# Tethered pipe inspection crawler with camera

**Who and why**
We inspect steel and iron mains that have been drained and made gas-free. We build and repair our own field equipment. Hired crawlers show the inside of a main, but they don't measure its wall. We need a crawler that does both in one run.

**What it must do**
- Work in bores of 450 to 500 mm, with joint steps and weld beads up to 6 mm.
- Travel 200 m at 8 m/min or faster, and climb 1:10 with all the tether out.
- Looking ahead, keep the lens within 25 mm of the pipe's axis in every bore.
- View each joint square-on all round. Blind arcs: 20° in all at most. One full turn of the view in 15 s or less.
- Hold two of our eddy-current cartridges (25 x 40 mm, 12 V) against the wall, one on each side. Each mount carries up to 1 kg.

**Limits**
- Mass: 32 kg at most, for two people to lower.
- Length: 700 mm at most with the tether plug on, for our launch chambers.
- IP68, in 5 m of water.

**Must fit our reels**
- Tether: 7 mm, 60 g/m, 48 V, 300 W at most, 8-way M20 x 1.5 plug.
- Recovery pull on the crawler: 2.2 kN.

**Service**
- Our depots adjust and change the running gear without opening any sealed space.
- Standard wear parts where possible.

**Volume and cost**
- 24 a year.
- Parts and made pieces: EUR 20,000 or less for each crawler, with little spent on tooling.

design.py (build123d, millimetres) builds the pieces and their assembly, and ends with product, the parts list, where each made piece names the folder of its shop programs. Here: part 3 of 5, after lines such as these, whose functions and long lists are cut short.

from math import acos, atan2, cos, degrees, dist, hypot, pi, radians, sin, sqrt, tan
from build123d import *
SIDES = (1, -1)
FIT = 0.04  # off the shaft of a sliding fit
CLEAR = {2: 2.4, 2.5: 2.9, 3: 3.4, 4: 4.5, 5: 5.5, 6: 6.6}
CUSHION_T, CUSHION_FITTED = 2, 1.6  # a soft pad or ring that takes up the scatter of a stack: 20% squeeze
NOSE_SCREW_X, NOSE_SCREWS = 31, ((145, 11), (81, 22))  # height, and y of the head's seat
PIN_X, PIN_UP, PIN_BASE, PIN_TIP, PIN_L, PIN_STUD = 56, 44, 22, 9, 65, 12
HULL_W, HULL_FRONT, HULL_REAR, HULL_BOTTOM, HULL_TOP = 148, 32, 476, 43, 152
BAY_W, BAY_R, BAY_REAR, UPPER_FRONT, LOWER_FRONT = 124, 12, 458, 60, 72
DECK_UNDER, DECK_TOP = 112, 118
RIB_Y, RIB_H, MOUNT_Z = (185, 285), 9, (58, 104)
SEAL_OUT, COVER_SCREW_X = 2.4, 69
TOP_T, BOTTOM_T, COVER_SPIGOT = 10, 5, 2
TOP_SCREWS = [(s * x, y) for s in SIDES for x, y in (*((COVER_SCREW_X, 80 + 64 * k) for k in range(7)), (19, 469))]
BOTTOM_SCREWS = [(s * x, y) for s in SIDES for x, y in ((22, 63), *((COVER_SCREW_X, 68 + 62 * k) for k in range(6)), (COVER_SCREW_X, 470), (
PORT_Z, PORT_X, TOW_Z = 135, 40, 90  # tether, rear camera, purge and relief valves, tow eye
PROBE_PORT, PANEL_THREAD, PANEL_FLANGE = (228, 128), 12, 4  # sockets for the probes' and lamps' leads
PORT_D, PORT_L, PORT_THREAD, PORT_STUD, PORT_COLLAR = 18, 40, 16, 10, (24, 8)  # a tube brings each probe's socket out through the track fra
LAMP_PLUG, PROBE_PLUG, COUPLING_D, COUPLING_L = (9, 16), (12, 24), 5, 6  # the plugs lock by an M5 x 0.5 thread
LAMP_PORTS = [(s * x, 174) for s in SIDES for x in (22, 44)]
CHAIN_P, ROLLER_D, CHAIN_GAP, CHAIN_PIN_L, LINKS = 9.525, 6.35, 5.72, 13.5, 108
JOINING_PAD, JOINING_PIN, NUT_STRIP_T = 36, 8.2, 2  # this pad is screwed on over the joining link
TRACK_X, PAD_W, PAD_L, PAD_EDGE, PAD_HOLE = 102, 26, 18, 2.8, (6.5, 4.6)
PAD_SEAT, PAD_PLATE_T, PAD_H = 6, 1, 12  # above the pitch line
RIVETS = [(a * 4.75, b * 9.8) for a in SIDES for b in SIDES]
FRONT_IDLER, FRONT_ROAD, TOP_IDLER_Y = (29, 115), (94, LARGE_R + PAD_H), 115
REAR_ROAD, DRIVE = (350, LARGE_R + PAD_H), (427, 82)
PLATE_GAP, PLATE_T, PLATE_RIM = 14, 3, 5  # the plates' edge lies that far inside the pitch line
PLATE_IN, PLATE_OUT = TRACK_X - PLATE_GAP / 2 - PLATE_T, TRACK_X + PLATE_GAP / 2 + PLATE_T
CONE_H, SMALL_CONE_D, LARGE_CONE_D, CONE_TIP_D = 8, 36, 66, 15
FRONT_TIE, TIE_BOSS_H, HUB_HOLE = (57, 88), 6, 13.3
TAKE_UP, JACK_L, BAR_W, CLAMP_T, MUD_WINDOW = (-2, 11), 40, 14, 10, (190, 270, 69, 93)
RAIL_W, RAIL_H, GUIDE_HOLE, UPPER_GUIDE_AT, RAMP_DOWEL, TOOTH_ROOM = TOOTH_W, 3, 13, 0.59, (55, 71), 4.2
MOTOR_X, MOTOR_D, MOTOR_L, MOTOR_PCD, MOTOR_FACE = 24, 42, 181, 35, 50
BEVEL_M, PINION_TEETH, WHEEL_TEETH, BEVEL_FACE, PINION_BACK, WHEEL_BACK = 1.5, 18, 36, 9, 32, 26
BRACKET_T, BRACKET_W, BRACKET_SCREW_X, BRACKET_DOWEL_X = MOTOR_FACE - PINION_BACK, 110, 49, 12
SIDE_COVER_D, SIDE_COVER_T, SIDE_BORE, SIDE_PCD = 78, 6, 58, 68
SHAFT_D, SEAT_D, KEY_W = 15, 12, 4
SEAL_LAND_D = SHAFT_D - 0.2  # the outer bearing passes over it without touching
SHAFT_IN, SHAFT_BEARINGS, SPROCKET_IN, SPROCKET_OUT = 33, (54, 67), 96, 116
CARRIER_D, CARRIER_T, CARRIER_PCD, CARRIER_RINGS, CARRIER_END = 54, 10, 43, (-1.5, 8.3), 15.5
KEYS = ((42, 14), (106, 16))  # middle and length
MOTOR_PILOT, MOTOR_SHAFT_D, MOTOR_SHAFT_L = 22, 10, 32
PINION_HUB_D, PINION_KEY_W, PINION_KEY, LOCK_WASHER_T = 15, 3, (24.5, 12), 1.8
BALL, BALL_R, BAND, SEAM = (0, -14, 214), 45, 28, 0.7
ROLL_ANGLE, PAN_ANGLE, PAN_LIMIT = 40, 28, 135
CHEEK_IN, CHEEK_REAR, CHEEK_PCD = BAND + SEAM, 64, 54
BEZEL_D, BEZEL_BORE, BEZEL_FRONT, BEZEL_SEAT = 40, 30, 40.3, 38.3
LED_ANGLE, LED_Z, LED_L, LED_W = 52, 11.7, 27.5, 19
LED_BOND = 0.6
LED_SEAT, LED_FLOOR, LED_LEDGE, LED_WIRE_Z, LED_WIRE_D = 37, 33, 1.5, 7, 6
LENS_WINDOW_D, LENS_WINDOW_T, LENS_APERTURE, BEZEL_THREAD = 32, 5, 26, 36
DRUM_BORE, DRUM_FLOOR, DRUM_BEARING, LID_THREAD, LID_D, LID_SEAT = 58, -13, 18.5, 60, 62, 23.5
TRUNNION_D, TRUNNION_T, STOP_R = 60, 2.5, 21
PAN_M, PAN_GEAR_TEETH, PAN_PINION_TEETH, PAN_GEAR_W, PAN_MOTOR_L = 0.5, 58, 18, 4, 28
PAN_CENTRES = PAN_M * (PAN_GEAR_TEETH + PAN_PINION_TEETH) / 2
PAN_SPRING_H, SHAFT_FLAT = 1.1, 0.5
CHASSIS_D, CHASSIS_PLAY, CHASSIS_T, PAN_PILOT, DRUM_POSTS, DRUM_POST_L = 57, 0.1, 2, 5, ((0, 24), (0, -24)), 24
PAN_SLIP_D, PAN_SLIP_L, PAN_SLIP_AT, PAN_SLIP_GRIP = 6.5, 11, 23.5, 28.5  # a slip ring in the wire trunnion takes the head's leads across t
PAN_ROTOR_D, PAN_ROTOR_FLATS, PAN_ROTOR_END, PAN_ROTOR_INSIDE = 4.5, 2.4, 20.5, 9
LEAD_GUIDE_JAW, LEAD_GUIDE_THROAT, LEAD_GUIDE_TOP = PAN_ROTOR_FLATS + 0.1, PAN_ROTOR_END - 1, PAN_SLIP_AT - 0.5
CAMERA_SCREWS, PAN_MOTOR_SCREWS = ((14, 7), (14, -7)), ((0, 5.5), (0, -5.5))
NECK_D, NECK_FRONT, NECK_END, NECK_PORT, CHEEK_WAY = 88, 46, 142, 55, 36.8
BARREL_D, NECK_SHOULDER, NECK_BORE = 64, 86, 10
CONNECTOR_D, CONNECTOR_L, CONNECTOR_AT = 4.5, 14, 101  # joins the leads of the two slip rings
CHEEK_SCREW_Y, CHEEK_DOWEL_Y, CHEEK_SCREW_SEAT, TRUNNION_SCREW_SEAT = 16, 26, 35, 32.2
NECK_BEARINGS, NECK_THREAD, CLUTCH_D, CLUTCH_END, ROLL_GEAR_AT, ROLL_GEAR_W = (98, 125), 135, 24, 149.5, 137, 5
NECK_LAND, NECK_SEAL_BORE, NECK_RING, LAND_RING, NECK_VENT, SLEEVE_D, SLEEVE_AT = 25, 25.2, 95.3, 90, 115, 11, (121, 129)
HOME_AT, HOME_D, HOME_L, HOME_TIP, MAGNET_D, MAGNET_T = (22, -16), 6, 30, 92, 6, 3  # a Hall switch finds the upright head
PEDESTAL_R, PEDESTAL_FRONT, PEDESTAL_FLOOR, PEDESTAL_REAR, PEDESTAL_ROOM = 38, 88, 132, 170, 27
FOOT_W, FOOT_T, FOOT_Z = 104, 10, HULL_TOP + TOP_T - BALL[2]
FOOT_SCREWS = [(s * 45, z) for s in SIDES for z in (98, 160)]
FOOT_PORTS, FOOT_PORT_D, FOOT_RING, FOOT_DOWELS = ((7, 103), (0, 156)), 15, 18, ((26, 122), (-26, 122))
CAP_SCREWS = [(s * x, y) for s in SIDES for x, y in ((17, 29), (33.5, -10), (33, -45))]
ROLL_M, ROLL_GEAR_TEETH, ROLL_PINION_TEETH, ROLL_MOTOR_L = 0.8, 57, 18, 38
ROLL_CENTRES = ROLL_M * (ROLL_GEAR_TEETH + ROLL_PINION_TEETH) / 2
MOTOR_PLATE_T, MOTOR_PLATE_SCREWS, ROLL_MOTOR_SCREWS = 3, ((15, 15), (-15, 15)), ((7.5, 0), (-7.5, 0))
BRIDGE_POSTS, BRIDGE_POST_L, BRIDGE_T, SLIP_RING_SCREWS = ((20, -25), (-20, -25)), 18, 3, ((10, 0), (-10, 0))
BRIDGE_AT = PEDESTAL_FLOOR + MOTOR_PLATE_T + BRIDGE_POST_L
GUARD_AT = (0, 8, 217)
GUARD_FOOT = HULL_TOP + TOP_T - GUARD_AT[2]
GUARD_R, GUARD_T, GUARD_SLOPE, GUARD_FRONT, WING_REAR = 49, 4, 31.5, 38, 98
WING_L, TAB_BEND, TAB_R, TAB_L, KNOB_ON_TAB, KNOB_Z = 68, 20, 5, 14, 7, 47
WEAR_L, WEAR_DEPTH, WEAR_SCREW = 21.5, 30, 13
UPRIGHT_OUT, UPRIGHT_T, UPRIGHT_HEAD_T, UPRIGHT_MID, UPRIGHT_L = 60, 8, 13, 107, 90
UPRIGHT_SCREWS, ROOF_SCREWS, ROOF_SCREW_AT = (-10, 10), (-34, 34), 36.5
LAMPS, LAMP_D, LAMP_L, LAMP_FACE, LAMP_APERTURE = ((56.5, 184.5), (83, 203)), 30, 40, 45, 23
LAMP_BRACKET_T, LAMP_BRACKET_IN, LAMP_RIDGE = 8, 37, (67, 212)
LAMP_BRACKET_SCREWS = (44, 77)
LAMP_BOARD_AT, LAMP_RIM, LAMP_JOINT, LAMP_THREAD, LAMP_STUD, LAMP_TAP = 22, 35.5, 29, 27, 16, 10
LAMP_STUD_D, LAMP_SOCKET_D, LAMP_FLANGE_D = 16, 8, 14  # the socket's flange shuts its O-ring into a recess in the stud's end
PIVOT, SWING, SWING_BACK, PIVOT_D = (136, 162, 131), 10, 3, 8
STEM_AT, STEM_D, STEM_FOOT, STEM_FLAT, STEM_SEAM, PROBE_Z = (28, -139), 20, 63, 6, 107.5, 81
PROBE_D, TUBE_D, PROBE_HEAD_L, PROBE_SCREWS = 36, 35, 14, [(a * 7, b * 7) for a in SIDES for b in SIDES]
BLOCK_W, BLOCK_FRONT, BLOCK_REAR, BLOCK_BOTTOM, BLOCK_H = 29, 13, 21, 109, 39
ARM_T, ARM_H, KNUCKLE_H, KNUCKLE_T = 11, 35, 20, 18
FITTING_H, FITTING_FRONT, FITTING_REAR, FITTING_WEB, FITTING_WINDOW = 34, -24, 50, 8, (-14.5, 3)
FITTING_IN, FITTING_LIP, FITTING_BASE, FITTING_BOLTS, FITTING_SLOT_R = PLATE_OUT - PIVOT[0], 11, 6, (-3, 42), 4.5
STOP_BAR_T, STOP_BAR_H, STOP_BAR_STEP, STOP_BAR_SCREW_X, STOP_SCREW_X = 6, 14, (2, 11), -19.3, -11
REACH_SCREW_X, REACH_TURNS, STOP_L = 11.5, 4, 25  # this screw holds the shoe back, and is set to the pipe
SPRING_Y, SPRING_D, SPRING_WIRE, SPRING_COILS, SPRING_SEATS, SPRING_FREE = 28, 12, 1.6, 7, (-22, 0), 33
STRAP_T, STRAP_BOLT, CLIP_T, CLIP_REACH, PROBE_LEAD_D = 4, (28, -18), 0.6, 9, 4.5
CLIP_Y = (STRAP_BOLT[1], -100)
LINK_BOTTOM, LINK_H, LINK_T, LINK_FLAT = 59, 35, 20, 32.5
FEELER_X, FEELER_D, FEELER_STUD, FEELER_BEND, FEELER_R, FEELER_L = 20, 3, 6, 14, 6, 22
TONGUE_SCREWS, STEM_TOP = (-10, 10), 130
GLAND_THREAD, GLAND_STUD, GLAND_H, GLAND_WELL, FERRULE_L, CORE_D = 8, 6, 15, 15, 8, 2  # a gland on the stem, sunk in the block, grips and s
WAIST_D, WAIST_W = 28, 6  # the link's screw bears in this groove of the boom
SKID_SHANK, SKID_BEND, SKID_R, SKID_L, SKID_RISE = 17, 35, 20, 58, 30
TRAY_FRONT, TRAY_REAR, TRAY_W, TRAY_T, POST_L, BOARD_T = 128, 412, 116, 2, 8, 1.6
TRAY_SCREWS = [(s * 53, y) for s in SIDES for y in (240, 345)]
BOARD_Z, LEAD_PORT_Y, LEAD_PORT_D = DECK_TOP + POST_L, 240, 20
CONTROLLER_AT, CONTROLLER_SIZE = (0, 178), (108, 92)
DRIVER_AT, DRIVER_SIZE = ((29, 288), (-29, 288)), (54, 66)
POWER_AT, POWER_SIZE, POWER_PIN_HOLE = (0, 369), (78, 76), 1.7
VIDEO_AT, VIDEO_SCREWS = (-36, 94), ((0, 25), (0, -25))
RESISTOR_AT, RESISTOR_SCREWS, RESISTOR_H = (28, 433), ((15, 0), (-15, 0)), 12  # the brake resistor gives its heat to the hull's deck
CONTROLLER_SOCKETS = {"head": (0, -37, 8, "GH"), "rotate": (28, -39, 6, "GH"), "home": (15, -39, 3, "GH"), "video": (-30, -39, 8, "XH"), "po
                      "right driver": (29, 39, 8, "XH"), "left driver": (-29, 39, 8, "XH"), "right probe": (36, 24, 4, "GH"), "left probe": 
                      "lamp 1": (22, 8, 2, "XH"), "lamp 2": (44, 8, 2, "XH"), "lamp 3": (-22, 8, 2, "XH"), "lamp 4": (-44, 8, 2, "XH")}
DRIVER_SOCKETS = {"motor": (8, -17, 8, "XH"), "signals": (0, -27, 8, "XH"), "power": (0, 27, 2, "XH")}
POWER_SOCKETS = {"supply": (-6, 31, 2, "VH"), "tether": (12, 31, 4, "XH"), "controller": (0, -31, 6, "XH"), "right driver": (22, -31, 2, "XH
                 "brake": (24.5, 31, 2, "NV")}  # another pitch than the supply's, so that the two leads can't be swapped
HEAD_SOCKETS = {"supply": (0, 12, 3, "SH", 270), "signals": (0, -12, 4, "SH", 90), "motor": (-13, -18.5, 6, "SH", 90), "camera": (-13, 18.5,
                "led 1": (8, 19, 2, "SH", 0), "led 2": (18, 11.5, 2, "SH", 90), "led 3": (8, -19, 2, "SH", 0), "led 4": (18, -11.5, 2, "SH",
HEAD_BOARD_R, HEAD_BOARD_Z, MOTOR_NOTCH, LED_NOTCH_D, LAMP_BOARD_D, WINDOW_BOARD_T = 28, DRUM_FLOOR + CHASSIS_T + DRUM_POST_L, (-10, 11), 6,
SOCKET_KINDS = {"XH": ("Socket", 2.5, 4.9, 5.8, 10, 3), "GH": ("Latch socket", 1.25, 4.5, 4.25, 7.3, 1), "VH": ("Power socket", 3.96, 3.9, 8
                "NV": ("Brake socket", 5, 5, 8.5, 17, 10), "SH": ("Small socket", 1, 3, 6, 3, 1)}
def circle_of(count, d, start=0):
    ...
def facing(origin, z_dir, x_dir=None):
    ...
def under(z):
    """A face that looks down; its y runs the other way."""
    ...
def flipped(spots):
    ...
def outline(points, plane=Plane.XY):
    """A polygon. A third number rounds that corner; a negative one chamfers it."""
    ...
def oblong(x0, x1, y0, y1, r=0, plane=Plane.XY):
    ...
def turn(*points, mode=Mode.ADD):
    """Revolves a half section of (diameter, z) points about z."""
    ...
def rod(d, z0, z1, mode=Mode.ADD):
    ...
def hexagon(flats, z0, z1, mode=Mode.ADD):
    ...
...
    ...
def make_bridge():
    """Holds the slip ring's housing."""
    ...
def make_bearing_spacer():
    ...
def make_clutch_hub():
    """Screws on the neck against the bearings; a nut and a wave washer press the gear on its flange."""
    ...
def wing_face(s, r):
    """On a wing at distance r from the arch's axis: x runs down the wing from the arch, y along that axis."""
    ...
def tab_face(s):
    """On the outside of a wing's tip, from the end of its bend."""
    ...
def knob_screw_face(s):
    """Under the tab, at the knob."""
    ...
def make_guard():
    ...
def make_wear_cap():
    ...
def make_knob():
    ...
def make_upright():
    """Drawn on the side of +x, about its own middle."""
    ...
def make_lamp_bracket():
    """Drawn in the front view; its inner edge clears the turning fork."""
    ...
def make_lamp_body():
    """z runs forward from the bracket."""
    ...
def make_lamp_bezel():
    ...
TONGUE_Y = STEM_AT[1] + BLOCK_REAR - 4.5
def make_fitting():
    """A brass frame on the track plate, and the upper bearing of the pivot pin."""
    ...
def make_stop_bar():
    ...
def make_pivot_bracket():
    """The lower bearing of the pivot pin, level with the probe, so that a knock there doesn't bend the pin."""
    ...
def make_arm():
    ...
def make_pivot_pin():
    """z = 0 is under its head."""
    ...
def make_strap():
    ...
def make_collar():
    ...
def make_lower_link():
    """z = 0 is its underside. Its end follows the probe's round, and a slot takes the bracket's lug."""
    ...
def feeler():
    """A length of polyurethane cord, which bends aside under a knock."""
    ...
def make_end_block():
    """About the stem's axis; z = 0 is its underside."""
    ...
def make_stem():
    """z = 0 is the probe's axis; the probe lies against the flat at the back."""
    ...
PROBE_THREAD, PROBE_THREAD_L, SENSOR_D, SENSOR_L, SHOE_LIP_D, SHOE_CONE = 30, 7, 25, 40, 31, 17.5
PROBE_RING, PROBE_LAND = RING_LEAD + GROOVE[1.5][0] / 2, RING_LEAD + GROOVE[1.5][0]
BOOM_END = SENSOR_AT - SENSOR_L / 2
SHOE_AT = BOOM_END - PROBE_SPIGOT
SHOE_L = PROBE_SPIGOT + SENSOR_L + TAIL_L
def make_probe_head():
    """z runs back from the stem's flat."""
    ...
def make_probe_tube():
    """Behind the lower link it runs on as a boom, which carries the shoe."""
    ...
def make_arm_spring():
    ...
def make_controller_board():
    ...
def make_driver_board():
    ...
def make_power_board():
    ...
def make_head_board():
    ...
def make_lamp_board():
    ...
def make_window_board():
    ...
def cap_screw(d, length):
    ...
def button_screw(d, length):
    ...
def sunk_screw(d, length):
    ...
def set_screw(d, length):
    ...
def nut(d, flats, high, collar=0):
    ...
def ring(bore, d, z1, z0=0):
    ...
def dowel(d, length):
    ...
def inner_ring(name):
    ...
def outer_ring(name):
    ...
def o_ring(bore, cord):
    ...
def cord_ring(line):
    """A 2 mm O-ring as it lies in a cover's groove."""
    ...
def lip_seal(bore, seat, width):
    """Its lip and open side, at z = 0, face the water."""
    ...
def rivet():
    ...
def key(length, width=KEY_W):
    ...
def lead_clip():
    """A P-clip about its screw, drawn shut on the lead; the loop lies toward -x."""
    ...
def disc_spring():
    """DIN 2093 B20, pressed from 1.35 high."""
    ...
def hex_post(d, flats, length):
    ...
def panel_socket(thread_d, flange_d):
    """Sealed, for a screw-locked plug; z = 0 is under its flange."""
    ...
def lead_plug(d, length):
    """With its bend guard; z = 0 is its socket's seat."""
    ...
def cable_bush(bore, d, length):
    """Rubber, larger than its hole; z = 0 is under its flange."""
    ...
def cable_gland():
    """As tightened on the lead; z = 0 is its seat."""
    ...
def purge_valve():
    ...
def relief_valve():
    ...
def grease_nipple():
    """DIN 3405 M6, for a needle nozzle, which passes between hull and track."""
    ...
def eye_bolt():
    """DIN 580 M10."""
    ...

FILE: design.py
# ---------------------------------------------------------------- bought units

def chain(first):
    """In the side view. Outer links start at link `first`, and carry a bent lug each side for the pad."""
    half, inside, outside = CHAIN_P / 2, CHAIN_GAP / 2, CHAIN_GAP / 2 + 1.4
    pins, underside = [(s * half, 0) for s in SIDES], PAD_SEAT - PAD_PLATE_T
    with BuildSketch() as eight:
        SlotCenterToCenter(CHAIN_P, 8.2)
    with BuildPart() as inner:
        for s in SIDES:
            extrude(Pos(0, 0, s * inside) * eight.sketch, s * 1.3)
        with Locations(*pins):
            Cylinder(ROLLER_D / 2, CHAIN_GAP)
    with BuildPart() as outer:
        for s in SIDES:
            extrude(Pos(0, 0, s * outside) * eight.sketch, s * 1)
            extrude(outline([(underside, s * outside), (PAD_SEAT, s * outside), (PAD_SEAT, s * PAD_W / 2), (underside, s * PAD_W / 2)], Plane.YZ), 7.5, both=True)
            extrude(oblong(-half, half, 0, underside, 0, Plane.XY.offset(s * outside)), s * 1)
        with Locations(*pins):
            Cylinder(1.64, CHAIN_PIN_L)
        holes(facing((0, PAD_SEAT, 0), (0, 1, 0), (1, 0, 0)), RIVETS, (2.1, PAD_PLATE_T))
    with BuildPart() as joining:
        add(outer.part)
        with Locations(*pins):
            rod(3.28, 0, JOINING_PIN)
        with BuildSketch(Plane.XY.offset(outside + 1)):  # its spring clip
            SlotCenterToCenter(CHAIN_P, 6.4)
        extrude(amount=0.6)
    with BuildPart() as loop:
        add([link_place(k) * (joining if k == first + 2 * JOINING_PAD else outer if k % 2 == first else inner).part for k in range(LINKS)], clean=False)
    return loop.part


def bevel_gear(teeth, mate, back, hub_d, bore):
    """Straight teeth, with the cones' apex at the origin and the hub toward +z."""
    cone, reach = atan2(teeth, mate), BEVEL_M / 2 * hypot(teeth, mate)
    toe, spur = 1 - BEVEL_FACE / reach, teeth / cos(cone)
    pitch_point, outward = Vector(reach * sin(cone), 0, reach * cos(cone)), Vector(cos(cone), 0, -sin(cone))
    heel = facing(pitch_point - outward * BEVEL_M * spur / 2, pitch_point, outward).location * tooth(BEVEL_M, spur, 0.14)
    one = Solid.make_loft([heel.outer_wire(), heel.outer_wire().transform_geometry(Matrix([[toe, 0, 0, 0], [0, toe, 0, 0], [0, 0, toe, 0]]))], ruled=True)
    root, under_root = (pitch_point * 1.004 - outward * BEVEL_M * depth for depth in (1.25, 2.4))
    front = min(root.Z * toe * 0.99, back - 17)
    with BuildPart() as gear:
        turn((0, max(front, SHAFT_IN - MOTOR_X)), (2 * root.X * toe - 4, max(front, SHAFT_IN - MOTOR_X)), (2 * root.X * toe * 0.99, root.Z * toe * 0.99), (2 * root.X, root.Z), (2 * under_root.X, under_root.Z),
             (hub_d, under_root.Z), (hub_d, back, -0.5), (0, back))
        with PolarLocations(0, teeth):
            add(one)
        rod(bore, 0, back, Mode.SUBTRACT)
        if teeth == WHEEL_TEETH:
            keyway(0, back)
        else:
            keyway(0, back, PINION_KEY_W, MOTOR_SHAFT_D / 2 + 1.4)
    return gear.part


def track_motor():
    """Planetary head, motor, encoder and brake; z = 0 is the mounting face."""
    with BuildPart() as motor:
        turn((0, -MOTOR_L), (36, -MOTOR_L, -1), (36, -126), (40, -126, -1), (40, -55), (MOTOR_D, -55, -0.5), (MOTOR_D, 0, -0.5), (MOTOR_PILOT - FIT, 0), (MOTOR_PILOT - FIT, 2, -0.3), (0, 2))
        holes(Plane.XY.offset(2), [(0, 0)], (MOTOR_SHAFT_D + 0.1, 14))
        holes(Plane.XY, circle_of(4, MOTOR_PCD, 45), (4, 9))
    return motor.part


def small_motor(d, length, pilot, shaft, screws):
    with BuildPart() as motor:
        turn((0, -length), (d - 1, -length, -0.5), (d - 1, -12), (d, -12), (d, 0, -0.3), (pilot, 0), (pilot, 1), (0, 1))
        holes(Plane.XY.offset(1), [(0, 0)], (shaft + 0.1, 7))
        holes(Plane.XY, screws, (2, 4))
    return motor.part


PINION_KEY_FLOOR = facing((MOTOR_SHAFT_D / 2 - 1.8, 0, 0), (1, 0, 0), (0, 0, 1))  # DIN 6885 A 3 x 3


def motor_output(d, inside, length, flat=0):
    """With a flat that long, or else a keyseat."""
    with BuildPart() as shaft:
        turn((0, -inside), (d, -inside), (d, length, -0.3), (0, length))
        if flat:
            extrude(oblong(d / 2 - SHAFT_FLAT, d, -d, d, 0, Plane.XY.offset(length - flat)), flat, mode=Mode.SUBTRACT)
        else:
            extrude(key_outline(*PINION_KEY, PINION_KEY_FLOOR, PINION_KEY_W), PINION_KEY_W, mode=Mode.SUBTRACT)
    return shaft.part


def camera_module():
    """z is the distance from the ball's centre, and x the pan axis."""
    with BuildPart() as camera:
        extrude(oblong(-11, 11, -11, 11, 1, Plane.XY.offset(8.5)), 10.5)
        extrude(oblong(-8, 8, -11, 11, 1, Plane.XY.offset(8.5)), -17.5)  # zoom and focus, clear of the trunnion's nut
        turn((0, 19), (21, 19), (21, 26.5, -0.5), (17, 26.5), (15, 25), (12, 25), (11, 24), (8, 24), (5, 25), (0, 25.4))
        holes(facing((-11, 0, 0), (-1, 0, 0), (0, 0, 1)), CAMERA_SCREWS, (2, 4))
    return camera.part


def slip_ring_housing():
    """z = 0 is the flange's seat."""
    with BuildPart() as housing:
        rod(12.5, -25, 2)
        rod(25, 0, 2)
        holes(under(-25), [(0, 0)], (8.1, 20))
        holes(Plane.XY.offset(2), SLIP_RING_SCREWS, (CLEAR[2.5], 2))
    return housing.part


def pan_slip_ring_housing():
    """z = 0 is the end where the rotor comes out."""
    with BuildPart() as housing:
        turn((0, 0), (PAN_SLIP_D, 0), (PAN_SLIP_D, PAN_SLIP_L, -0.5), (0, PAN_SLIP_L))
        holes(under(0), [(0, 0)], (PAN_ROTOR_D + 0.1, PAN_ROTOR_INSIDE))
    return housing.part


def pan_slip_ring_rotor():
    """Its end has two flats, whose shoulders stand on the lead guide; z is the distance from the ball's centre."""
    with BuildPart() as rotor:
        rod(PAN_ROTOR_D, PAN_ROTOR_END, PAN_SLIP_AT + PAN_ROTOR_INSIDE)
        for s in SIDES:
            extrude(oblong(s * PAN_ROTOR_FLATS / 2, s * PAN_ROTOR_D, PAN_ROTOR_END, LEAD_GUIDE_TOP, 0, Plane.XZ), PAN_ROTOR_D, both=True, mode=Mode.SUBTRACT)
    return rotor.part


def reflector():
    high = LAMP_RIM - LAMP_BOARD_AT - BOARD_T
    with BuildPart() as cup:
        turn((8, 0), (10, 0), (LAMP_BOARD_D, high - 2.5), (LAMP_BOARD_D + 0.2, high + 0.8), (LAMP_BOARD_D - 0.6, high + 0.8), (15, high / 2))
    return cup.part


def tether_socket():
    """M20 x 1.5 at both ends."""
    with BuildPart() as socket:
        turn((0, -20), (20, -20, -1), (20, 17, -1), (14, 17), (14, 7), (0, 7))
        hexagon(24, 0, 5)
    return socket.part


def tether_plug():
    """With its bend guard; z = 0 is the socket's seat."""
    with BuildPart() as plug:
        turn((0, 7), (13.9, 7), (13.9, 17), (20, 17), (20, 7), (25, 7, -1), (25, 24, -1), (21, 24), (21, 44), (12, 54), (10, 95, -1), (0, 95))
    return plug.part


def rear_camera():
    with BuildPart() as camera:
        turn((0, -26), (16, -26, -1), (16, 0), (21, 0), (21, 12, -1.5), (12, 12), (10, 10), (0, 10))
        hexagon(22, 0, 4)
    return camera.part


def video_link():
    with BuildPart() as link:
        extrude(oblong(-18, 18, -29, 29, 2), 2)
        extrude(oblong(-18, 18, -20, 20, 2), 16)
        holes(Plane.XY.offset(2), VIDEO_SCREWS, (CLEAR[3], 2))
    return link.part


def brake_resistor():
    """A thick film on an insulated base, in a SOT-227 case."""
    with BuildPart() as resistor:
        extrude(oblong(-19, 19, -12.5, 12.5, 3), 2)
        extrude(oblong(-10.5, 10.5, -12.5, 12.5, 1), RESISTOR_H)
        holes(Plane.XY.offset(2), RESISTOR_SCREWS, (4.2, 2))
    return resistor.part


def socket(kind, ways):
    """A keyed header with the lead's plug in it; the SH lies on its side and opens toward +x."""
    _, pitch, ends, wide, high, _ = SOCKET_KINDS[kind]
    x, y = (pitch * (ways - 1) + ends) / 2, wide / 2
    with BuildPart() as piece:
        if kind == "SH":
            extrude(oblong(-y, y - 1.5, -x, x), high)
            extrude(oblong(0, y, 0.5 - x, x - 0.5, 0, Plane.XY.offset(0.3)), high - 0.6)
        else:
            extrude(oblong(-x, x, -y, y), 0.7 * high)
            extrude(oblong(0.7 - x, x - 0.7, 0.7 - y, y - 0.7), high)
            extrude(oblong(-0.5, 0.5, -y, 0), high)
    return piece.part


# ---------------------------------------------------------------- places

def place(origin, z_dir, x_dir=None):
    return facing(origin, z_dir, x_dir).location


def across(s, x, spot, way=1, spin=0):
    """On side s at distance x from the middle, with z outward (or inward), turned by `spin` about +x."""
    return place((s * x, *spot), (s * way, 0, 0), (0, 1, 0)) * Rot(0, 0, s * way * spin)


def side_view(x):
    return Plane.YZ.offset(x).location


def lift(z):
    return Pos(0, 0, z)


OVER = Rot(180, 0, 0)
FORWARD, AFT = (0, -1, 0), (0, 1, 0)
PAN_AXIS = (sin(radians(ROLL_ANGLE)), 0, cos(radians(ROLL_ANGLE)))
FORK = place(BALL, PAN_AXIS, FORWARD)
DRUM = FORK * Rot(0, 0, PAN_ANGLE)
LENS = DRUM * place((0, 0, 0), (1, 0, 0), (0, 0, 1))
NECK = place(BALL, AFT, PAN_AXIS)
PEDESTAL = place(BALL, AFT, (-1, 0, 0))
GUARD = place(GUARD_AT, AFT, (-1, 0, 0))
CHEEKS = [FORK, FORK * OVER]
TRUNNIONS = [DRUM, DRUM * OVER]
PAN_MOTOR = DRUM * Pos(-PAN_CENTRES, 0, DRUM_FLOOR + CHASSIS_T) * OVER
ROLL_MOTOR = PEDESTAL * Pos(0, -ROLL_CENTRES, PEDESTAL_FLOOR)
PAN_OUTPUT, ROLL_OUTPUT = PAN_MOTOR * Rot(0, 0, 180 / PAN_PINION_TEETH), ROLL_MOTOR * Rot(0, 0, 90 + 180 / ROLL_PINION_TEETH)
PAN_SPRING_AT = DRUM_BEARING - 1 - PAN_GEAR_W - PAN_SPRING_H
SLIP_RING = PEDESTAL * lift(BRIDGE_AT + BRIDGE_T)
LED_PLACES = [DRUM * face.location for face in LED_FACES]
LAMP_PLACES = [place((s * x, LAMP_FACE, z), FORWARD) for s in SIDES for x, z in LAMPS]
UPRIGHTS = [GUARD * lift(UPRIGHT_MID) * Rot(0, turned, 0) for turned in (180, 0)]
COVER_TOP = HULL_TOP + TOP_T

DRIVE_PHASE = wheel_phase(DRIVE)
SHAFTS = [across(s, 0, DRIVE, 1, DRIVE_PHASE) for s in SIDES]
SIDE_COVERS = [across(s, HULL_W / 2, DRIVE) for s in SIDES]
CARRIERS = [cover * lift(SIDE_COVER_T) for cover in SIDE_COVERS]
MOTORS = [place((s * MOTOR_X, DRIVE[0] - MOTOR_FACE, DRIVE[1]), AFT, (1, 0, 0)) for s in SIDES]
PINIONS = [place((s * MOTOR_X, *DRIVE), FORWARD, (s, 0, 0)) * Rot(0, 0, 180 / PINION_TEETH - (2 * s * DRIVE_PHASE) % (360 / PINION_TEETH) + s * 80) for s in SIDES]
MOTOR_OUTPUTS = [pinion * lift(MOTOR_FACE) * OVER for pinion in PINIONS]
SHAFT_ENDS = [shaft * end for shaft in SHAFTS for end in (lift(SHAFT_IN) * OVER, lift(SPROCKET_OUT))]
AXLES = [FRONT_IDLER, TOP_IDLER, FRONT_ROAD, REAR_ROAD]
PADS = [side_view(s * TRACK_X) * link_place(k) * place((0, PAD_SEAT, 0), (0, 1, 0), (1, 0, 0)) for first, s in enumerate(SIDES) for k in range(first, LINKS, 2)]
RIVETED = [pad for n, pad in enumerate(PADS) if n % (LINKS // 2) != JOINING_PAD]
SCREWED = PADS[JOINING_PAD::LINKS // 2]
# Each bolt through a track frame: where, and how much lies on the inner and the outer plate
THROUGH = [(FRONT_IDLER, CONE_H, CONE_H), (TOP_IDLER, CONE_H, CONE_H), (FRONT_TIE, TIE_BOSS_H, TIE_BOSS_H),
           *((spot, 0, 0) for spot in GUIDE_BOLTS), *((spot, 0, FITTING_BASE) for spot in FITTING_TIES + LUG_TIES)]
JACKS = [place((s * (PLATE_IN + PLATE_T + CLAMP_T / 2), 0, PROBE_Z), AFT, (0, 0, 1)) for s in SIDES]

ARMS = [Pos(s * PIVOT[0], *PIVOT[1:]) * Rot(0, 90 - 90 * s, 0) for s in SIDES]
LINK_PLACES = [Pos(s * PIVOT[0], PIVOT[1], LINK_BOTTOM) * Rot(0, 0, 90 - 90 * s) for s in SIDES]
STEMS = [Pos(s * (PIVOT[0] + STEM_AT[0]), PIVOT[1] + STEM_AT[1], 0) for s in SIDES]
PROBES = [stem * place((0, STEM_FLAT, PROBE_Z), AFT, (1, 0, 0)) for stem in STEMS]
TAILS = [probe * lift(SHOE_AT + SHOE_L) * Rot(0, 0, s * (SKID_RISE - 90) - 90) for s, probe in zip(SIDES, PROBES)]
STOP_BARS = [arm * Plane.XZ.offset(-FITTING_FRONT).location for arm in ARMS]
STRAP_Z = PIVOT[2] - ARM_H / 2 - STRAP_T
STOP_TIP = -KNUCKLE_T / 2 / cos(radians(SWING_BACK)) + (STOP_SCREW_X - 1.55) * tan(radians(SWING_BACK))
CLIPS = [Pos(s * (PIVOT[0] + STRAP_BOLT[0]), PIVOT[1] + y, PIVOT[2] + ARM_H / 2) * Rot(0, 0, 90 - 90 * s) for s in SIDES for y in CLIP_Y]
PORT_TUBES = [across(s, HULL_W / 2, PROBE_PORT) for s in SIDES]
PROBE_SOCKETS = [tube * lift(PORT_L) for tube in PORT_TUBES]
COVER_SOCKETS = [Pos(*port, COVER_TOP) for port in LAMP_PORTS]
LAMP_SOCKETS = [lamp * OVER * lift(LAMP_STUD) for lamp in LAMP_PLACES]


def rear_port(x, z=PORT_Z):
    return place((-x, HULL_REAR, z), AFT, (1, 0, 0))


BOARDS = [(CONTROLLER_AT, CONTROLLER_SOCKETS), *((at, DRIVER_SOCKETS) for at in DRIVER_AT), (POWER_AT, POWER_SOCKETS)]


def sockets(kind, ways):
    """Every socket of that kind and size in the hull: its board's number and its place."""
    return [(k, Pos(at[0] + x, at[1] + y, BOARD_Z + BOARD_T)) for k, (at, table) in enumerate(BOARDS) for x, y, *size in table.values() if size == [ways, kind]]


def socket_name(kind, ways):
    return f"{SOCKET_KINDS[kind][0]} {ways}-way"


def hull_sockets(kind, ways):
    return copies(socket(kind, ways), [where for _, where in sockets(kind, ways)])


def head_sockets(ways):
    return [DRUM * Pos(x, y, HEAD_BOARD_Z + BOARD_T) * Rot(0, 0, opens) for x, y, n, _, opens in HEAD_SOCKETS.values() if n == ways]


def copies(piece, places):
    return [where * piece for where in places]


def spread(frames, spots, z=0):
    return [frame * Pos(*spot, z) for frame in frames for spot in spots]


HERE = [Pos()]

if __name__ == "__main__":
    assembly = Compound(children=[
        Pos() * make_hull(),  # Hull-1
        Pos() * make_nose(),  # Nose-1
        *copies(make_nose_pin(), spread([NOSE_FACET.location], [(s * PIN_X, PIN_UP) for s in SIDES])),  # Nose pin
        *copies(cap_screw(6, 35), [place((s * NOSE_SCREW_X, NOSE_SCREWS[0][1], NOSE_SCREWS[0][0]), FORWARD) for s in SIDES]),  # Upper nose screw
        *copies(cap_screw(6, 20), [place((s * NOSE_SCREW_X, NOSE_SCREWS[1][1], NOSE_SCREWS[1][0]), FORWARD) for s in SIDES]),  # Lower nose screw
        lift(HULL_TOP) * make_top_cover(),  # Top cover-1
        lift(HULL_TOP + 0.75) * cord_ring(bay(UPPER_FRONT, SEAL_OUT)),  # Top seal-1
        *copies(cap_screw(4, 16), spread(HERE, TOP_SCREWS, COVER_TOP)),  # Top screw
        lift(HULL_BOTTOM) * make_bottom_cover(),  # Bottom cover-1
        lift(HULL_BOTTOM - 0.75) * cord_ring(bay(LOWER_FRONT, SEAL_OUT)),  # Bottom seal-1
        *copies(button_screw(4, 12), spread([lift(HULL_BOTTOM - BOTTOM_T) * OVER], flipped(BOTTOM_SCREWS))),  # Bottom screw
        rear_port(0) * tether_socket(),  # Tether socket-1
        rear_port(0) * tether_plug(),  # Tether plug-1
        rear_port(PORT_X) * rear_camera(),  # Rear camera-1
        rear_port(-PORT_X) * purge_valve(),  # Purge valve-1
        rear_port(-PORT_X, TOW_Z) * relief_valve(),  # Relief valve-1
        rear_port(0, TOW_Z) * eye_bolt(),  # Tow eye-1
        *copies(make_port_tube(), PORT_TUBES),  # Port tube
        *copies(o_ring(PORT_THREAD, 1.5), [tube * lift(-0.57) for tube in PORT_TUBES]),  # Port seal
        *copies(panel_socket(PANEL_THREAD, 16), PROBE_SOCKETS + COVER_SOCKETS),  # Hull socket
        *copies(lead_plug(*PROBE_PLUG), PROBE_SOCKETS),  # Probe plug
        # Electronics
        lift(DECK_TOP) * make_tray(),  # Tray-1
        *copies(cap_screw(3, 8), spread(HERE, TRAY_SCREWS, DECK_TOP + TRAY_T)),  # Tray screw
        *copies(cable_bush(LEAD_PORT_D, LEAD_PORT_D + 4, TRAY_T), [Pos(s * MOTOR_X, LEAD_PORT_Y, DECK_TOP + TRAY_T) for s in SIDES]),  # Tray grommet
        *copies(ring(3, 4.2, POST_L), spread(HERE, board_posts(), DECK_TOP)),  # Standoff
        Pos(*CONTROLLER_AT, BOARD_Z) * make_controller_board(),  # Controller board-1
        *copies(make_driver_board(), spread(HERE, DRIVER_AT, BOARD_Z)),  # Driver board
        Pos(*POWER_AT, BOARD_Z) * make_power_board(),  # Power board-1
        *copies(cap_screw(3, 8), spread(HERE, board_posts(), BOARD_Z + BOARD_T)),  # Board screw
        *hull_sockets("XH", 2),  # Socket 2-way
        *hull_sockets("XH", 4),  # Socket 4-way
        *hull_sockets("XH", 6),  # Socket 6-way
        *hull_sockets("XH", 8),  # Socket 8-way
        *hull_sockets("GH", 3),  # Latch socket 3-way
        *hull_sockets("GH", 4),  # Latch socket 4-way
        *hull_sockets("GH", 6),  # Latch socket 6-way
        *hull_sockets("GH", 8),  # Latch socket 8-way
        *hull_sockets("VH", 2),  # Power socket 2-way
        *hull_sockets("NV", 2),  # Brake socket 2-way
        Pos(*VIDEO_AT, DECK_TOP) * video_link(),  # Video link-1
        *copies(cap_screw(3, 8), spread([Pos(*VIDEO_AT)], VIDEO_SCREWS, DECK_TOP + 2)),  # Video screw
        Pos(*RESISTOR_AT, DECK_TOP) * brake_resistor(),  # Brake resistor-1
        *copies(cap_screw(4, 8), spread([Pos(*RESISTOR_AT)], RESISTOR_SCREWS, DECK_TOP + 2)),  # Resistor screw
        # Track drives
        place((0, BRACKET_Y + BRACKET_T / 2, DRIVE[1]), FORWARD, (1, 0, 0)) * make_motor_bracket(),  # Motor bracket-1
        *copies(dowel(5, 12), [Pos(s * BRACKET_DOWEL_X, BRACKET_Y, DECK_UNDER - 6.5) for s in SIDES]),  # Bracket dowel
        *copies(cap_screw(5, 16), [Pos(s * BRACKET_SCREW_X, BRACKET_Y, DECK_TOP) for s in SIDES]),  # Bracket screw
        *copies(track_motor(), MOTORS),  # Track motor
        *copies(motor_output(MOTOR_SHAFT_D, 12, MOTOR_SHAFT_L), MOTOR_OUTPUTS),  # Track motor output
        *copies(key(PINION_KEY[1], PINION_KEY_W), [output * PINION_KEY_FLOOR.location * Pos(PINION_KEY[0]) for output in MOTOR_OUTPUTS]),  # Pinion key
        *copies(button_screw(4, 25), spread(MOTORS, circle_of(4, MOTOR_PCD, 45), BRACKET_T)),  # Motor screw
        *copies(bevel_gear(PINION_TEETH, WHEEL_TEETH, PINION_BACK, PINION_HUB_D, MOTOR_SHAFT_D + 0.03), PINIONS),  # Bevel pinion
        *copies(inner_ring("6000"), [pinion * lift(PINION_BACK) for pinion in PINIONS]),  # Pinion bearing inner
        *copies(outer_ring("6000"), [pinion * lift(PINION_BACK) for pinion in PINIONS]),  # Pinion bearing outer
        *copies(bevel_gear(WHEEL_TEETH, PINION_TEETH, WHEEL_BACK, 26, SEAT_D), [shaft * lift(MOTOR_X) for shaft in SHAFTS]),  # Bevel wheel
        *copies(make_output_shaft(), SHAFTS),  # Output shaft
        *copies(key(KEYS[0][1]), [shaft * KEY_FLOOR.location * Pos(KEYS[0][0]) for shaft in SHAFTS]),  # Wheel key
        *copies(key(KEYS[1][1]), [shaft * KEY_FLOOR.location * Pos(KEYS[1][0]) for shaft in SHAFTS]),  # Sprocket key
        *copies(make_shaft_cap(), SHAFT_ENDS),  # Shaft cap
        *copies(ring(5.4, 9, LOCK_WASHER_T), [end * lift(3) for end in SHAFT_ENDS]),  # Shaft lock washer
        *copies(button_screw(5, 12), [end * lift(3 + LOCK_WASHER_T) for end in SHAFT_ENDS]),  # Shaft screw
        *copies(inner_ring("6002"), [shaft * lift(z) for shaft in SHAFTS for z in SHAFT_BEARINGS]),  # Shaft bearing inner
        *copies(outer_ring("6002"), [shaft * lift(z) for shaft in SHAFTS for z in SHAFT_BEARINGS]),  # Shaft bearing outer
        *copies(make_side_cover(), SIDE_COVERS),  # Side cover
        *copies(o_ring(55, 2), [cover * lift(-4) for cover in SIDE_COVERS]),  # Side cover seal
        *copies(cap_screw(4, 12), spread(SIDE_COVERS, circle_of(6, SIDE_PCD), SIDE_COVER_T)),  # Side screw
        *copies(make_seal_carrier(), CARRIERS),  # Seal carrier
        *copies(o_ring(29.5, 1.5), [carrier * lift(-1.8) for carrier in CARRIERS]),  # Carrier seal
        *copies(o_ring(14.5, 1.5), [carrier * lift(z) for carrier in CARRIERS for z in CARRIER_RINGS]),  # Shaft O-ring
        *copies(lip_seal(SEAL_LAND_D, 24, 5), [carrier * lift(CARRIER_END) * OVER for carrier in CARRIERS]),  # Shaft lip seal
        *copies(cap_screw(4, 12), spread(CARRIERS, circle_of(4, CARRIER_PCD, 45), CARRIER_T - 4.5)),  # Carrier screw
        *copies(grease_nipple(), [Pos(s * (HULL_W / 2 + SIDE_COVER_T + CARRIER_T / 2), DRIVE[0], DRIVE[1] + CARRIER_D / 2) for s in SIDES]),  # Grease nipple
        *copies(set_screw(6, 6), [Pos(s * (HULL_W / 2 + SIDE_COVER_T + CARRIER_T / 2), DRIVE[0], DRIVE[1] - CARRIER_D / 2 + 0.5) * OVER for s in SIDES]),  # Grease plug
        *copies(make_drive_sprocket(), [shaft * lift(TRACK_X) for shaft in SHAFTS]),  # Drive sprocket
        # Track units
        *copies(make_inner_plate(), [side_view(s * (PLATE_IN + PLATE_T / 2) - PLATE_T / 2) for s in SIDES]),  # Inner plate
        *copies(make_outer_plate(), [side_view(s * (PLATE_OUT - PLATE_T / 2) - PLATE_T / 2) for s in SIDES]),  # Outer plate
        *copies(make_frame_spacer(), [across(s, PLATE_IN + PLATE_T, spot) for s in SIDES for spot in TIES]),  # Frame spacer
        *copies(make_ground_guide(), [side_view(s * TRACK_X) * GUIDES[0] for s in SIDES]),  # Ground guide
        *copies(make_chain_guide(), [side_view(s * TRACK_X) * GUIDES[1] for s in SIDES]),  # Chain guide
        *copies(make_ramp_guide(), [side_view(s * TRACK_X) * GUIDES[2] for s in SIDES]),  # Ramp guide
        *copies(dowel(5, PLATE_OUT - PLATE_IN), [across(s, PLATE_IN, RAMP_DOWEL) for s in SIDES]),  # Ramp dowel
        *copies(make_idler(), [across(s, TRACK_X, spot, 1, wheel_phase(spot)) for s in SIDES for spot in AXLES[:2]]),  # Idler
        *copies(make_road_wheel(), [across(s, TRACK_X, spot, 1, wheel_phase(spot)) for s in SIDES for spot in AXLES[2:]]),  # Road wheel
        *copies(inner_ring("6900"), [across(s, TRACK_X, spot, way) * lift(0.5) for s in SIDES for spot in AXLES for way in SIDES]),  # Wheel bearing inner
        *copies(outer_ring("6900"), [across(s, TRACK_X, spot, way) * lift(0.5) for s in SIDES for spot in AXLES for way in SIDES]),  # Wheel bearing outer
        *copies(make_small_cone(), [across(s, x, spot, way) for s in SIDES for spot in AXLES[:2] for x, way in ((PLATE_OUT, 1), (PLATE_IN, -1))]),  # Small cone
        *copies(make_large_cone(), [across(s, x, spot, way) for s in SIDES for spot in AXLES[2:] for x, way in ((PLATE_OUT, 1), (PLATE_IN, -1))]),  # Large cone
        *copies(make_jack_block(), [across(s, PLATE_IN + PLATE_T, (PIVOT[1], PROBE_Z)) for s in SIDES]),  # Jack block
        *copies(make_clamp_bar(), [across(s, PLATE_IN + PLATE_T, (y, sum(MOUNT_Z) / 2)) for s in SIDES for y in RIB_Y]),  # Clamp bar

        *copies(set_screw(5, JACK_L), [jack * lift(PIVOT[1] + BAR_W / 2 + JACK_L) for jack in JACKS]),  # Jack screw
        *copies(nut(5, 8, 4.7), [jack * lift(RIB_Y[0] + BAR_W / 2) for jack in JACKS]),  # Jack nut
        *copies(make_tie_boss(), [across(s, x, FRONT_TIE, way) for s in SIDES for x, way in ((PLATE_OUT, 1), (PLATE_IN, -1))]),  # Tie boss
        *copies(button_screw(6, 45), [across(s, PLATE_OUT + outer, spot) for s in SIDES for spot, _, outer in THROUGH[:2]]),  # Axle bolt
        *copies(button_screw(6, 40), [across(s, PLATE_OUT + outer, spot) for s in SIDES for spot, _, outer in THROUGH[2:3]]),  # Tie bolt
        *copies(button_screw(6, 30), [across(s, PLATE_OUT + outer, spot) for s in SIDES for spot, _, outer in THROUGH[3:7]]),  # Guide bolt
        *copies(button_screw(6, 35), [across(s, PLATE_OUT + outer, spot) for s in SIDES for spot, _, outer in THROUGH[7:]]),  # Fitting bolt
        *copies(nut(6, 10, 5.2, 1.8), [across(s, PLATE_IN - inner, spot, -1) for s in SIDES for spot, inner, _ in THROUGH]),  # Track nut
        *copies(button_screw(6, 45), [across(s, PLATE_IN - CONE_H, spot, -1) for s in SIDES for spot in AXLES[2:]]),  # Road bolt
        *copies(nut(6, 10, 5.2, 1.8), [across(s, PLATE_OUT + CONE_H, spot) for s in SIDES for spot in AXLES[2:]]),  # Road nut
        *copies(make_track_spacer(), [across(s, HULL_W / 2, spot) for s in SIDES for spot in MOUNTS]),  # Track spacer
        *copies(cap_screw(6, 40), [across(s, PLATE_IN + PLATE_T + CLAMP_T, spot) for s in SIDES for spot in MOUNTS]),  # Mount screw
        side_view(TRACK_X) * chain(0),  # Right chain-1
        side_view(-TRACK_X) * chain(1),  # Left chain-1
        *copies(make_pad_plate(), PADS),  # Pad plate
        *copies(make_pad(), PADS),  # Pad
        *copies(rivet(), spread(RIVETED, RIVETS, PAD_PLATE_T)),  # Rivet
        *copies(cap_screw(2, 4), spread(SCREWED, RIVETS, PAD_PLATE_T)),  # Pad screw
        *copies(make_nut_strip(), spread(SCREWED, [(0, y) for _, y in RIVETS[:2]], -PAD_PLATE_T - NUT_STRIP_T)),  # Nut strip
        # Camera pedestal and rotate drive
        PEDESTAL * make_pedestal(),  # Pedestal-1
        *copies(cap_screw(4, 16), spread(HERE, on_cover(FOOT_SCREWS), COVER_TOP + FOOT_T)),  # Foot screw
        *copies(dowel(3, 10), spread(HERE, on_cover(FOOT_DOWELS), COVER_TOP - 5)),  # Foot dowel
        *copies(o_ring(FOOT_RING, 2), spread(HERE, on_cover(FOOT_PORTS), COVER_TOP + 0.75)),  # Foot seal
        PEDESTAL * lift(PEDESTAL_FRONT) * lip_seal(NECK_LAND, 35, 5),  # Neck lip seal-1
        NECK * lift(NECK_RING) * o_ring(22, 1.5),  # Neck O-ring-1
        NECK * make_neck_sleeve(),  # Neck sleeve-1
        NECK * lift(LAND_RING) * o_ring(17.5, 1.5),  # Sleeve seal-1
        NECK * Pos(*MAGNET_AT, NECK_SHOULDER - MAGNET_T) * ring(0, MAGNET_D, MAGNET_T),  # Home magnet-1
        PEDESTAL * Pos(*HOME_AT, HOME_TIP) * ring(0, HOME_D, HOME_L),  # Home switch-1
        *copies(inner_ring("6804"), [NECK * lift(z) for z in NECK_BEARINGS]),  # Neck bearing inner
        *copies(outer_ring("6804"), [NECK * lift(z) for z in NECK_BEARINGS]),  # Neck bearing outer
        NECK * lift(NECK_BEARINGS[0] + 7) * make_bearing_spacer(),  # Bearing spacer-1
        PEDESTAL * lift(PEDESTAL_FLOOR) * make_motor_plate(),  # Motor plate-1
        *copies(sunk_screw(3, 8), spread([PEDESTAL], MOTOR_PLATE_SCREWS, PEDESTAL_FLOOR + MOTOR_PLATE_T)),  # Motor plate screw
        ROLL_MOTOR * small_motor(20, ROLL_MOTOR_L, 7, 4, ROLL_MOTOR_SCREWS),  # Rotate motor-1
        ROLL_OUTPUT * motor_output(4, 6, 11, 6.5),  # Rotate motor output-1
        *copies(sunk_screw(2, 6), spread([ROLL_MOTOR], ROLL_MOTOR_SCREWS, MOTOR_PLATE_T)),  # Rotate motor screw
        ROLL_OUTPUT * lift(ROLL_GEAR_AT - PEDESTAL_FLOOR - 0.5) * make_roll_pinion(),  # Rotate pinion-1
        NECK * make_clutch_hub(),  # Clutch hub-1
        PEDESTAL * lift(ROLL_GEAR_AT) * Rot(0, 0, -90) * make_roll_gear(),  # Rotate gear-1
        NECK * lift(ROLL_GEAR_AT + ROLL_GEAR_W) * ring(CLUTCH_D + 0.4, 31, 1.5),  # Rotate clutch spring-1
        NECK * lift(ROLL_GEAR_AT + ROLL_GEAR_W + 1.5) * nut(CLUTCH_D, 32, 5),  # Clutch nut-1
        *copies(hex_post(3, 5.5, BRIDGE_POST_L), spread([PEDESTAL], BRIDGE_POSTS, PEDESTAL_FLOOR + MOTOR_PLATE_T)),  # Bridge post
        PEDESTAL * lift(BRIDGE_AT) * make_bridge(),  # Bridge-1
        *copies(cap_screw(3, 8), spread([SLIP_RING], BRIDGE_POSTS)),  # Bridge screw
        SLIP_RING * slip_ring_housing(),  # Slip ring housing-1
        SLIP_RING * ring(0, 8, -5, -33),  # Slip ring rotor-1
        NECK * ring(7.8, SLEEVE_D + 0.3, *SLEEVE_AT[::-1]),  # Slip ring sleeve-1
        *copies(cap_screw(2.5, 6), spread([SLIP_RING], SLIP_RING_SCREWS, 2)),  # Slip ring screw
        PEDESTAL * lift(PEDESTAL_REAR) * make_pedestal_cap(),  # Pedestal cap-1
        PEDESTAL * lift(PEDESTAL_REAR + 0.75) * cord_ring(arch(PEDESTAL_ROOM + SEAL_OUT, ROOM_BOTTOM - SEAL_OUT, ROOM_CORNER + SEAL_OUT)),  # Cap seal-1
        *copies(cap_screw(3, 10), spread([PEDESTAL], CAP_SCREWS, PEDESTAL_REAR + 4)),  # Cap screw
        # Camera fork
        NECK * make_neck(),  # Neck-1
        NECK * lift(CONNECTOR_AT) * dowel(CONNECTOR_D, CONNECTOR_L),  # Neck connector-1
        *copies(make_cheek(), CHEEKS),  # Cheek
        *copies(cap_screw(4, 14), spread(CHEEKS, [(-NECK_PORT, s * CHEEK_SCREW_Y) for s in SIDES], CHEEK_SCREW_SEAT)),  # Cheek screw
        *copies(dowel(3, 8), spread(CHEEKS, [(-NECK_PORT, s * CHEEK_DOWEL_Y) for s in SIDES], CHEEK_IN - 5)),  # Cheek dowel
        *copies(o_ring(10, 1.5), spread(CHEEKS, [(-NECK_PORT, 0)], CHEEK_IN + 0.57)),  # Cheek seal
        *copies(set_screw(8, 5), [cheek * place((-CHEEK_REAR + 0.2, 0, CHEEK_WAY), (-1, 0, 0)) for cheek in CHEEKS]),  # Cheek plug
        CHEEKS[0] * make_wire_trunnion(),  # Wire trunnion-1
        FORK * lift(PAN_SLIP_GRIP) * o_ring(6, 1.5),  # Trunnion O-ring-1
        FORK * lift(PAN_SLIP_AT) * pan_slip_ring_housing(),  # Pan slip ring housing-1
        CHEEKS[1] * make_gear_trunnion(),  # Gear trunnion-1
        CHEEKS[1] * Pos(STOP_R, 0, CHEEK_IN + TRUNNION_T - 5) * dowel(3, 5),  # Stop pin-1
        *copies(o_ring(19, 1.5), [cheek * lift(CHEEK_IN + TRUNNION_T + 0.57) for cheek in CHEEKS]),  # Trunnion seal
        *copies(cap_screw(2, 3), spread(CHEEKS, CHEEK_SCREWS, TRUNNION_SCREW_SEAT)),  # Trunnion screw
        *copies(inner_ring("6800"), [end * lift(DRUM_BEARING) for end in TRUNNIONS]),  # Drum bearing inner
        *copies(outer_ring("6800"), [end * lift(DRUM_BEARING) for end in TRUNNIONS]),  # Drum bearing outer
        *copies(o_ring(11.5, 1.5), [end * lift(BAND - 2.1) for end in TRUNNIONS]),  # Drum O-ring
        CHEEKS[1] * lift(DRUM_BEARING - 1) * ring(10.1, 13, 1),  # Pan clutch washer-1
        DRUM * lift(1 - DRUM_BEARING) * make_pan_gear(),  # Pan gear-1
        CHEEKS[1] * lift(PAN_SPRING_AT) * disc_spring(),  # Pan clutch spring-1
        CHEEKS[1] * lift(PAN_SPRING_AT - 2.5) * nut(10, 13, 2.5),  # Trunnion nut-1
        # Camera drum
        DRUM * make_drum(),  # Drum-1
        DRUM * make_drum_lid(),  # Drum lid-1
        DRUM * lift(BAND - 2.3) * o_ring(59.5, 1.5),  # Lid seal-1
        DRUM * lift(DRUM_FLOOR) * make_chassis(),  # Chassis-1
        PAN_MOTOR * small_motor(16, PAN_MOTOR_L, PAN_PILOT, 3, PAN_MOTOR_SCREWS),  # Pan motor-1
        PAN_OUTPUT * motor_output(3, 6, 7, 4.6),  # Pan motor output-1
        PAN_OUTPUT * lift(CHASSIS_T + 0.4) * make_pan_pinion(),  # Pan pinion-1
        *copies(sunk_screw(2, 5), spread([PAN_MOTOR], PAN_MOTOR_SCREWS, CHASSIS_T)),  # Pan motor screw
        LENS * camera_module(),  # Camera-1
        *copies(sunk_screw(2, 5), spread([DRUM * lift(DRUM_FLOOR) * OVER], CAMERA_SCREWS)),  # Camera screw
        *copies(hex_post(2.5, 4.5, DRUM_POST_L), spread([DRUM], DRUM_POSTS, DRUM_FLOOR + CHASSIS_T)),  # Drum post
        DRUM * lift(HEAD_BOARD_Z) * make_head_board(),  # Head board-1
        DRUM * make_lead_guide(),  # Lead guide-1
        DRUM * pan_slip_ring_rotor(),  # Pan slip ring rotor-1
        *copies(cap_screw(2.5, 6), spread([DRUM], DRUM_POSTS, HEAD_BOARD_Z + BOARD_T)),  # Head board screw
        *copies(socket("SH", 2), head_sockets(2)),  # Small socket 2-way
        *copies(socket("SH", 3), head_sockets(3)),  # Small socket 3-way
        *copies(socket("SH", 4), head_sockets(4)),  # Small socket 4-way
        *copies(socket("SH", 5), head_sockets(5)),  # Small socket 5-way
        *copies(socket("SH", 6), head_sockets(6)),  # Small socket 6-way
        LENS * lift(WINDOW_SEAT - 0.57) * o_ring(28, 1.5),  # Lens seal-1
        LENS * ring(0, LENS_WINDOW_D, BEZEL_SEAT, WINDOW_SEAT),  # Lens window-1
        LENS * Rot(0, 0, 30) * make_lens_bezel(),  # Lens bezel-1
        *copies(make_window_board(), [led * lift(LED_FLOOR) for led in LED_PLACES]),  # Window board
        *copies(make_led_window(), LED_PLACES),  # LED window
        *copies(flush_oval(-LED_BOND, 0), LED_PLACES),  # Window bond
        *copies(ring(1.1, LED_WIRE_D, LED_FLOOR, LED_FLOOR - 3), spread(LED_PLACES, [(0, LED_WIRE_Z - LED_Z)])),  # Lead potting
        # Guard and lamps
        *copies(make_upright(), UPRIGHTS),  # Upright
        *copies(cap_screw(4, 16), [upright * place((UPRIGHT_OUT, GUARD_FOOT + FOOT_T / 2, z), (1, 0, 0)) for upright in UPRIGHTS for z in UPRIGHT_SCREWS]),  # Upright screw
        GUARD * make_guard(),  # Guard-1
        *copies(button_screw(4, 10), spread([upright * wing_face(1, GUARD_R + GUARD_T).location for upright in UPRIGHTS], [(ROOF_SCREW_AT, z) for z in ROOF_SCREWS])),  # Guard screw
        GUARD * make_wear_cap(),  # Wear cap-1
        *copies(sunk_screw(3, 8), [GUARD * wing_face(-s, GUARD_R + 2 * GUARD_T).location * Pos(WEAR_SCREW, s * (GUARD_FRONT + WEAR_DEPTH / 2)) for s in SIDES]),  # Wear cap screw
        *copies(make_knob(), [GUARD * tab_face(-s).location * Pos(KNOB_ON_TAB, s * KNOB_Z) for s in SIDES]),  # Knob
        *copies(sunk_screw(4, 10), [GUARD * knob_screw_face(-s).location for s in SIDES]),  # Knob screw
        *copies(make_lamp_bracket(), [place((0, LAMP_FACE + (1 + s) * LAMP_BRACKET_T / 2, 0), (0, -s, 0), (s, 0, 0)) for s in SIDES]),  # Lamp bracket
        *copies(cap_screw(4, 12), [Pos(s * x, LAMP_FACE + LAMP_BRACKET_T / 2, HULL_TOP + 4.5) * OVER for s in SIDES for x in LAMP_BRACKET_SCREWS]),  # Lamp bracket screw
        *copies(make_lamp_body(), LAMP_PLACES),  # Lamp body
        *copies(ring(7, LAMP_BOARD_D, CUSHION_T), [lamp * lift(LAMP_BOARD_AT - CUSHION_T) for lamp in LAMP_PLACES]),  # Lamp thermal pad
        *copies(make_lamp_board(), [lamp * lift(LAMP_BOARD_AT) for lamp in LAMP_PLACES]),  # Lamp board
        *copies(reflector(), [lamp * lift(LAMP_BOARD_AT + BOARD_T) for lamp in LAMP_PLACES]),  # Reflector
        *copies(ring(21.6, 25.2, 0.9, -0.1), [lamp * lift(LAMP_RIM) for lamp in LAMP_PLACES]),  # Lamp gasket
        *copies(ring(0, 25, 2.5), [lamp * lift(LAMP_RIM + 0.8) for lamp in LAMP_PLACES]),  # Lamp glass
        *copies(make_lamp_bezel(), LAMP_PLACES),  # Lamp bezel
        *copies(nut(LAMP_STUD_D, 20, 5), [lamp * OVER * lift(LAMP_BRACKET_T) for lamp in LAMP_PLACES]),  # Lamp nut
        *copies(o_ring(LAMP_SOCKET_D, 1.5), [seat * lift(-0.57) for seat in LAMP_SOCKETS]),  # Lamp socket seal
        *copies(panel_socket(LAMP_SOCKET_D, LAMP_FLANGE_D), LAMP_SOCKETS),  # Lamp socket
        *copies(lead_plug(*LAMP_PLUG), LAMP_SOCKETS + COVER_SOCKETS),  # Lamp plug
        # Outriggers
        *copies(make_fitting(), ARMS),  # Fitting
        *copies(make_stop_bar(), [STOP_BARS[0], STOP_BARS[1] * lift(STOP_BAR_T) * OVER]),  # Stop bar
        *copies(cap_screw(4, 12), spread(STOP_BARS, [(STOP_BAR_SCREW_X, 0)], STOP_BAR_T)),  # Stop bar screw
        *copies(ring(4.3, 9, 0.8), spread(STOP_BARS, [(REACH_SCREW_X, 0)], STOP_BAR_T)),  # Stop bar washer
        *copies(nut(4, 7, 2), spread(STOP_BARS, [(REACH_SCREW_X, 0)], STOP_BAR_T + 0.8)),  # Reach nut
        *copies(cap_screw(4, STOP_L), [arm * place((REACH_SCREW_X, -KNUCKLE_T / 2 - STOP_L, 0), FORWARD) for arm in ARMS]),  # Reach screw
        *copies(set_screw(4, STOP_L), [arm * place((STOP_SCREW_X, STOP_TIP - STOP_L, 0), FORWARD) for arm in ARMS]),  # Stop screw
        *copies(nut(4, 7, 3.2), spread(STOP_BARS, [(STOP_SCREW_X, 0)], STOP_BAR_T)),  # Stop nut
        *copies(make_arm_spring(), [arm * place((SPRING_SEATS[0], SPRING_Y, 0), (1, 0, 0)) for arm in ARMS]),  # Arm spring
        *copies(make_pivot_bracket(), [link * lift(PROBE_Z - LINK_BOTTOM) for link in LINK_PLACES]),  # Pivot bracket
        *copies(make_arm(), ARMS),  # Arm
        *copies(make_pivot_pin(), [Pos(s * PIVOT[0], PIVOT[1], PIVOT[2] + FITTING_H / 2) for s in SIDES]),  # Pivot pin
        *copies(set_screw(5, 8), [arm * side_view((PIVOT_D - FIT) / 2 + 8) for arm in ARMS]),  # Pivot screw
        *copies(make_strap(), [arm * lift(s * (STRAP_Z + STRAP_T / 2 - PIVOT[2]) - STRAP_T / 2) for s, arm in zip(SIDES, ARMS)]),  # Strap
        *copies(cap_screw(5, 12), [Pos(s * (PIVOT[0] + STRAP_BOLT[0]), PIVOT[1] + STRAP_BOLT[1], STRAP_Z) * OVER for s in SIDES]),  # Strap screw
        *copies(lead_clip(), CLIPS),  # Lead clip
        *copies(button_screw(5, 8), [clip * lift(CLIP_T) for clip in CLIPS]),  # Clip screw
        *copies(make_collar(), [link * lift(LINK_H) for link in LINK_PLACES]),  # Collar
        *copies(make_lower_link(), LINK_PLACES),  # Lower link
        *copies(button_screw(4, 8), [link * Pos(STEM_AT[0], 0, PROBE_Z - LINK_BOTTOM - WAIST_D / 2 - 8) * OVER for link in LINK_PLACES]),  # Link screw
        *copies(feeler(), [Pos(s * (PIVOT[0] + FEELER_X), PIVOT[1], LINK_BOTTOM) for s in SIDES]),  # Feeler
        *copies(make_end_block(), [stem * lift(BLOCK_BOTTOM) for stem in STEMS]),  # End block
        *copies(cap_screw(3, 25), [stem * place((BLOCK_W / 2 - 3.5, TONGUE_Y - STEM_AT[1], PIVOT[2] + z), (1, 0, 0)) for stem in STEMS for z in TONGUE_SCREWS]),  # Block screw
        *copies(cable_gland(), [stem * lift(STEM_TOP) for stem in STEMS]),  # Lead gland
        *copies(ring(PROBE_LEAD_D, 6.4, -FERRULE_L), [stem * lift(STEM_TOP - GLAND_STUD) for stem in STEMS]),  # Lead ferrule
        *copies(make_stem(), [stem * lift(PROBE_Z) for stem in STEMS]),  # Stem
        *copies(set_screw(4, 4), [stem * place(((STEM_D - FIT) / 2 + 4, 0, BLOCK_BOTTOM + 12), (1, 0, 0)) for stem in STEMS]),  # Stem screw
        *copies(make_probe_head(), PROBES),  # Probe head
        *copies(o_ring(10, 1.5), [probe * lift(0.57) for probe in PROBES]),  # Probe face seal
        *copies(ring(CORE_D, 9.2, 8, 0), PROBES),  # Lead bush
        *copies(cap_screw(3, 16), spread([probe * OVER for probe in PROBES], PROBE_SCREWS, STEM_FLAT + 5)),  # Probe screw
        *copies(o_ring(27.5, 1.5), [probe * lift(PROBE_HEAD_L + PROBE_RING) for probe in PROBES]),  # Probe seal
        *copies(ring(0, SENSOR_D - 0.2, SENSOR_L), [probe * lift(BOOM_END) for probe in PROBES]),  # Wall sensor
        *copies(make_probe_tube(), PROBES),  # Probe tube
        *copies(o_ring(24.5, 1.5), [probe * lift(SHOE_AT + PROBE_RING) for probe in PROBES]),  # Shoe seal
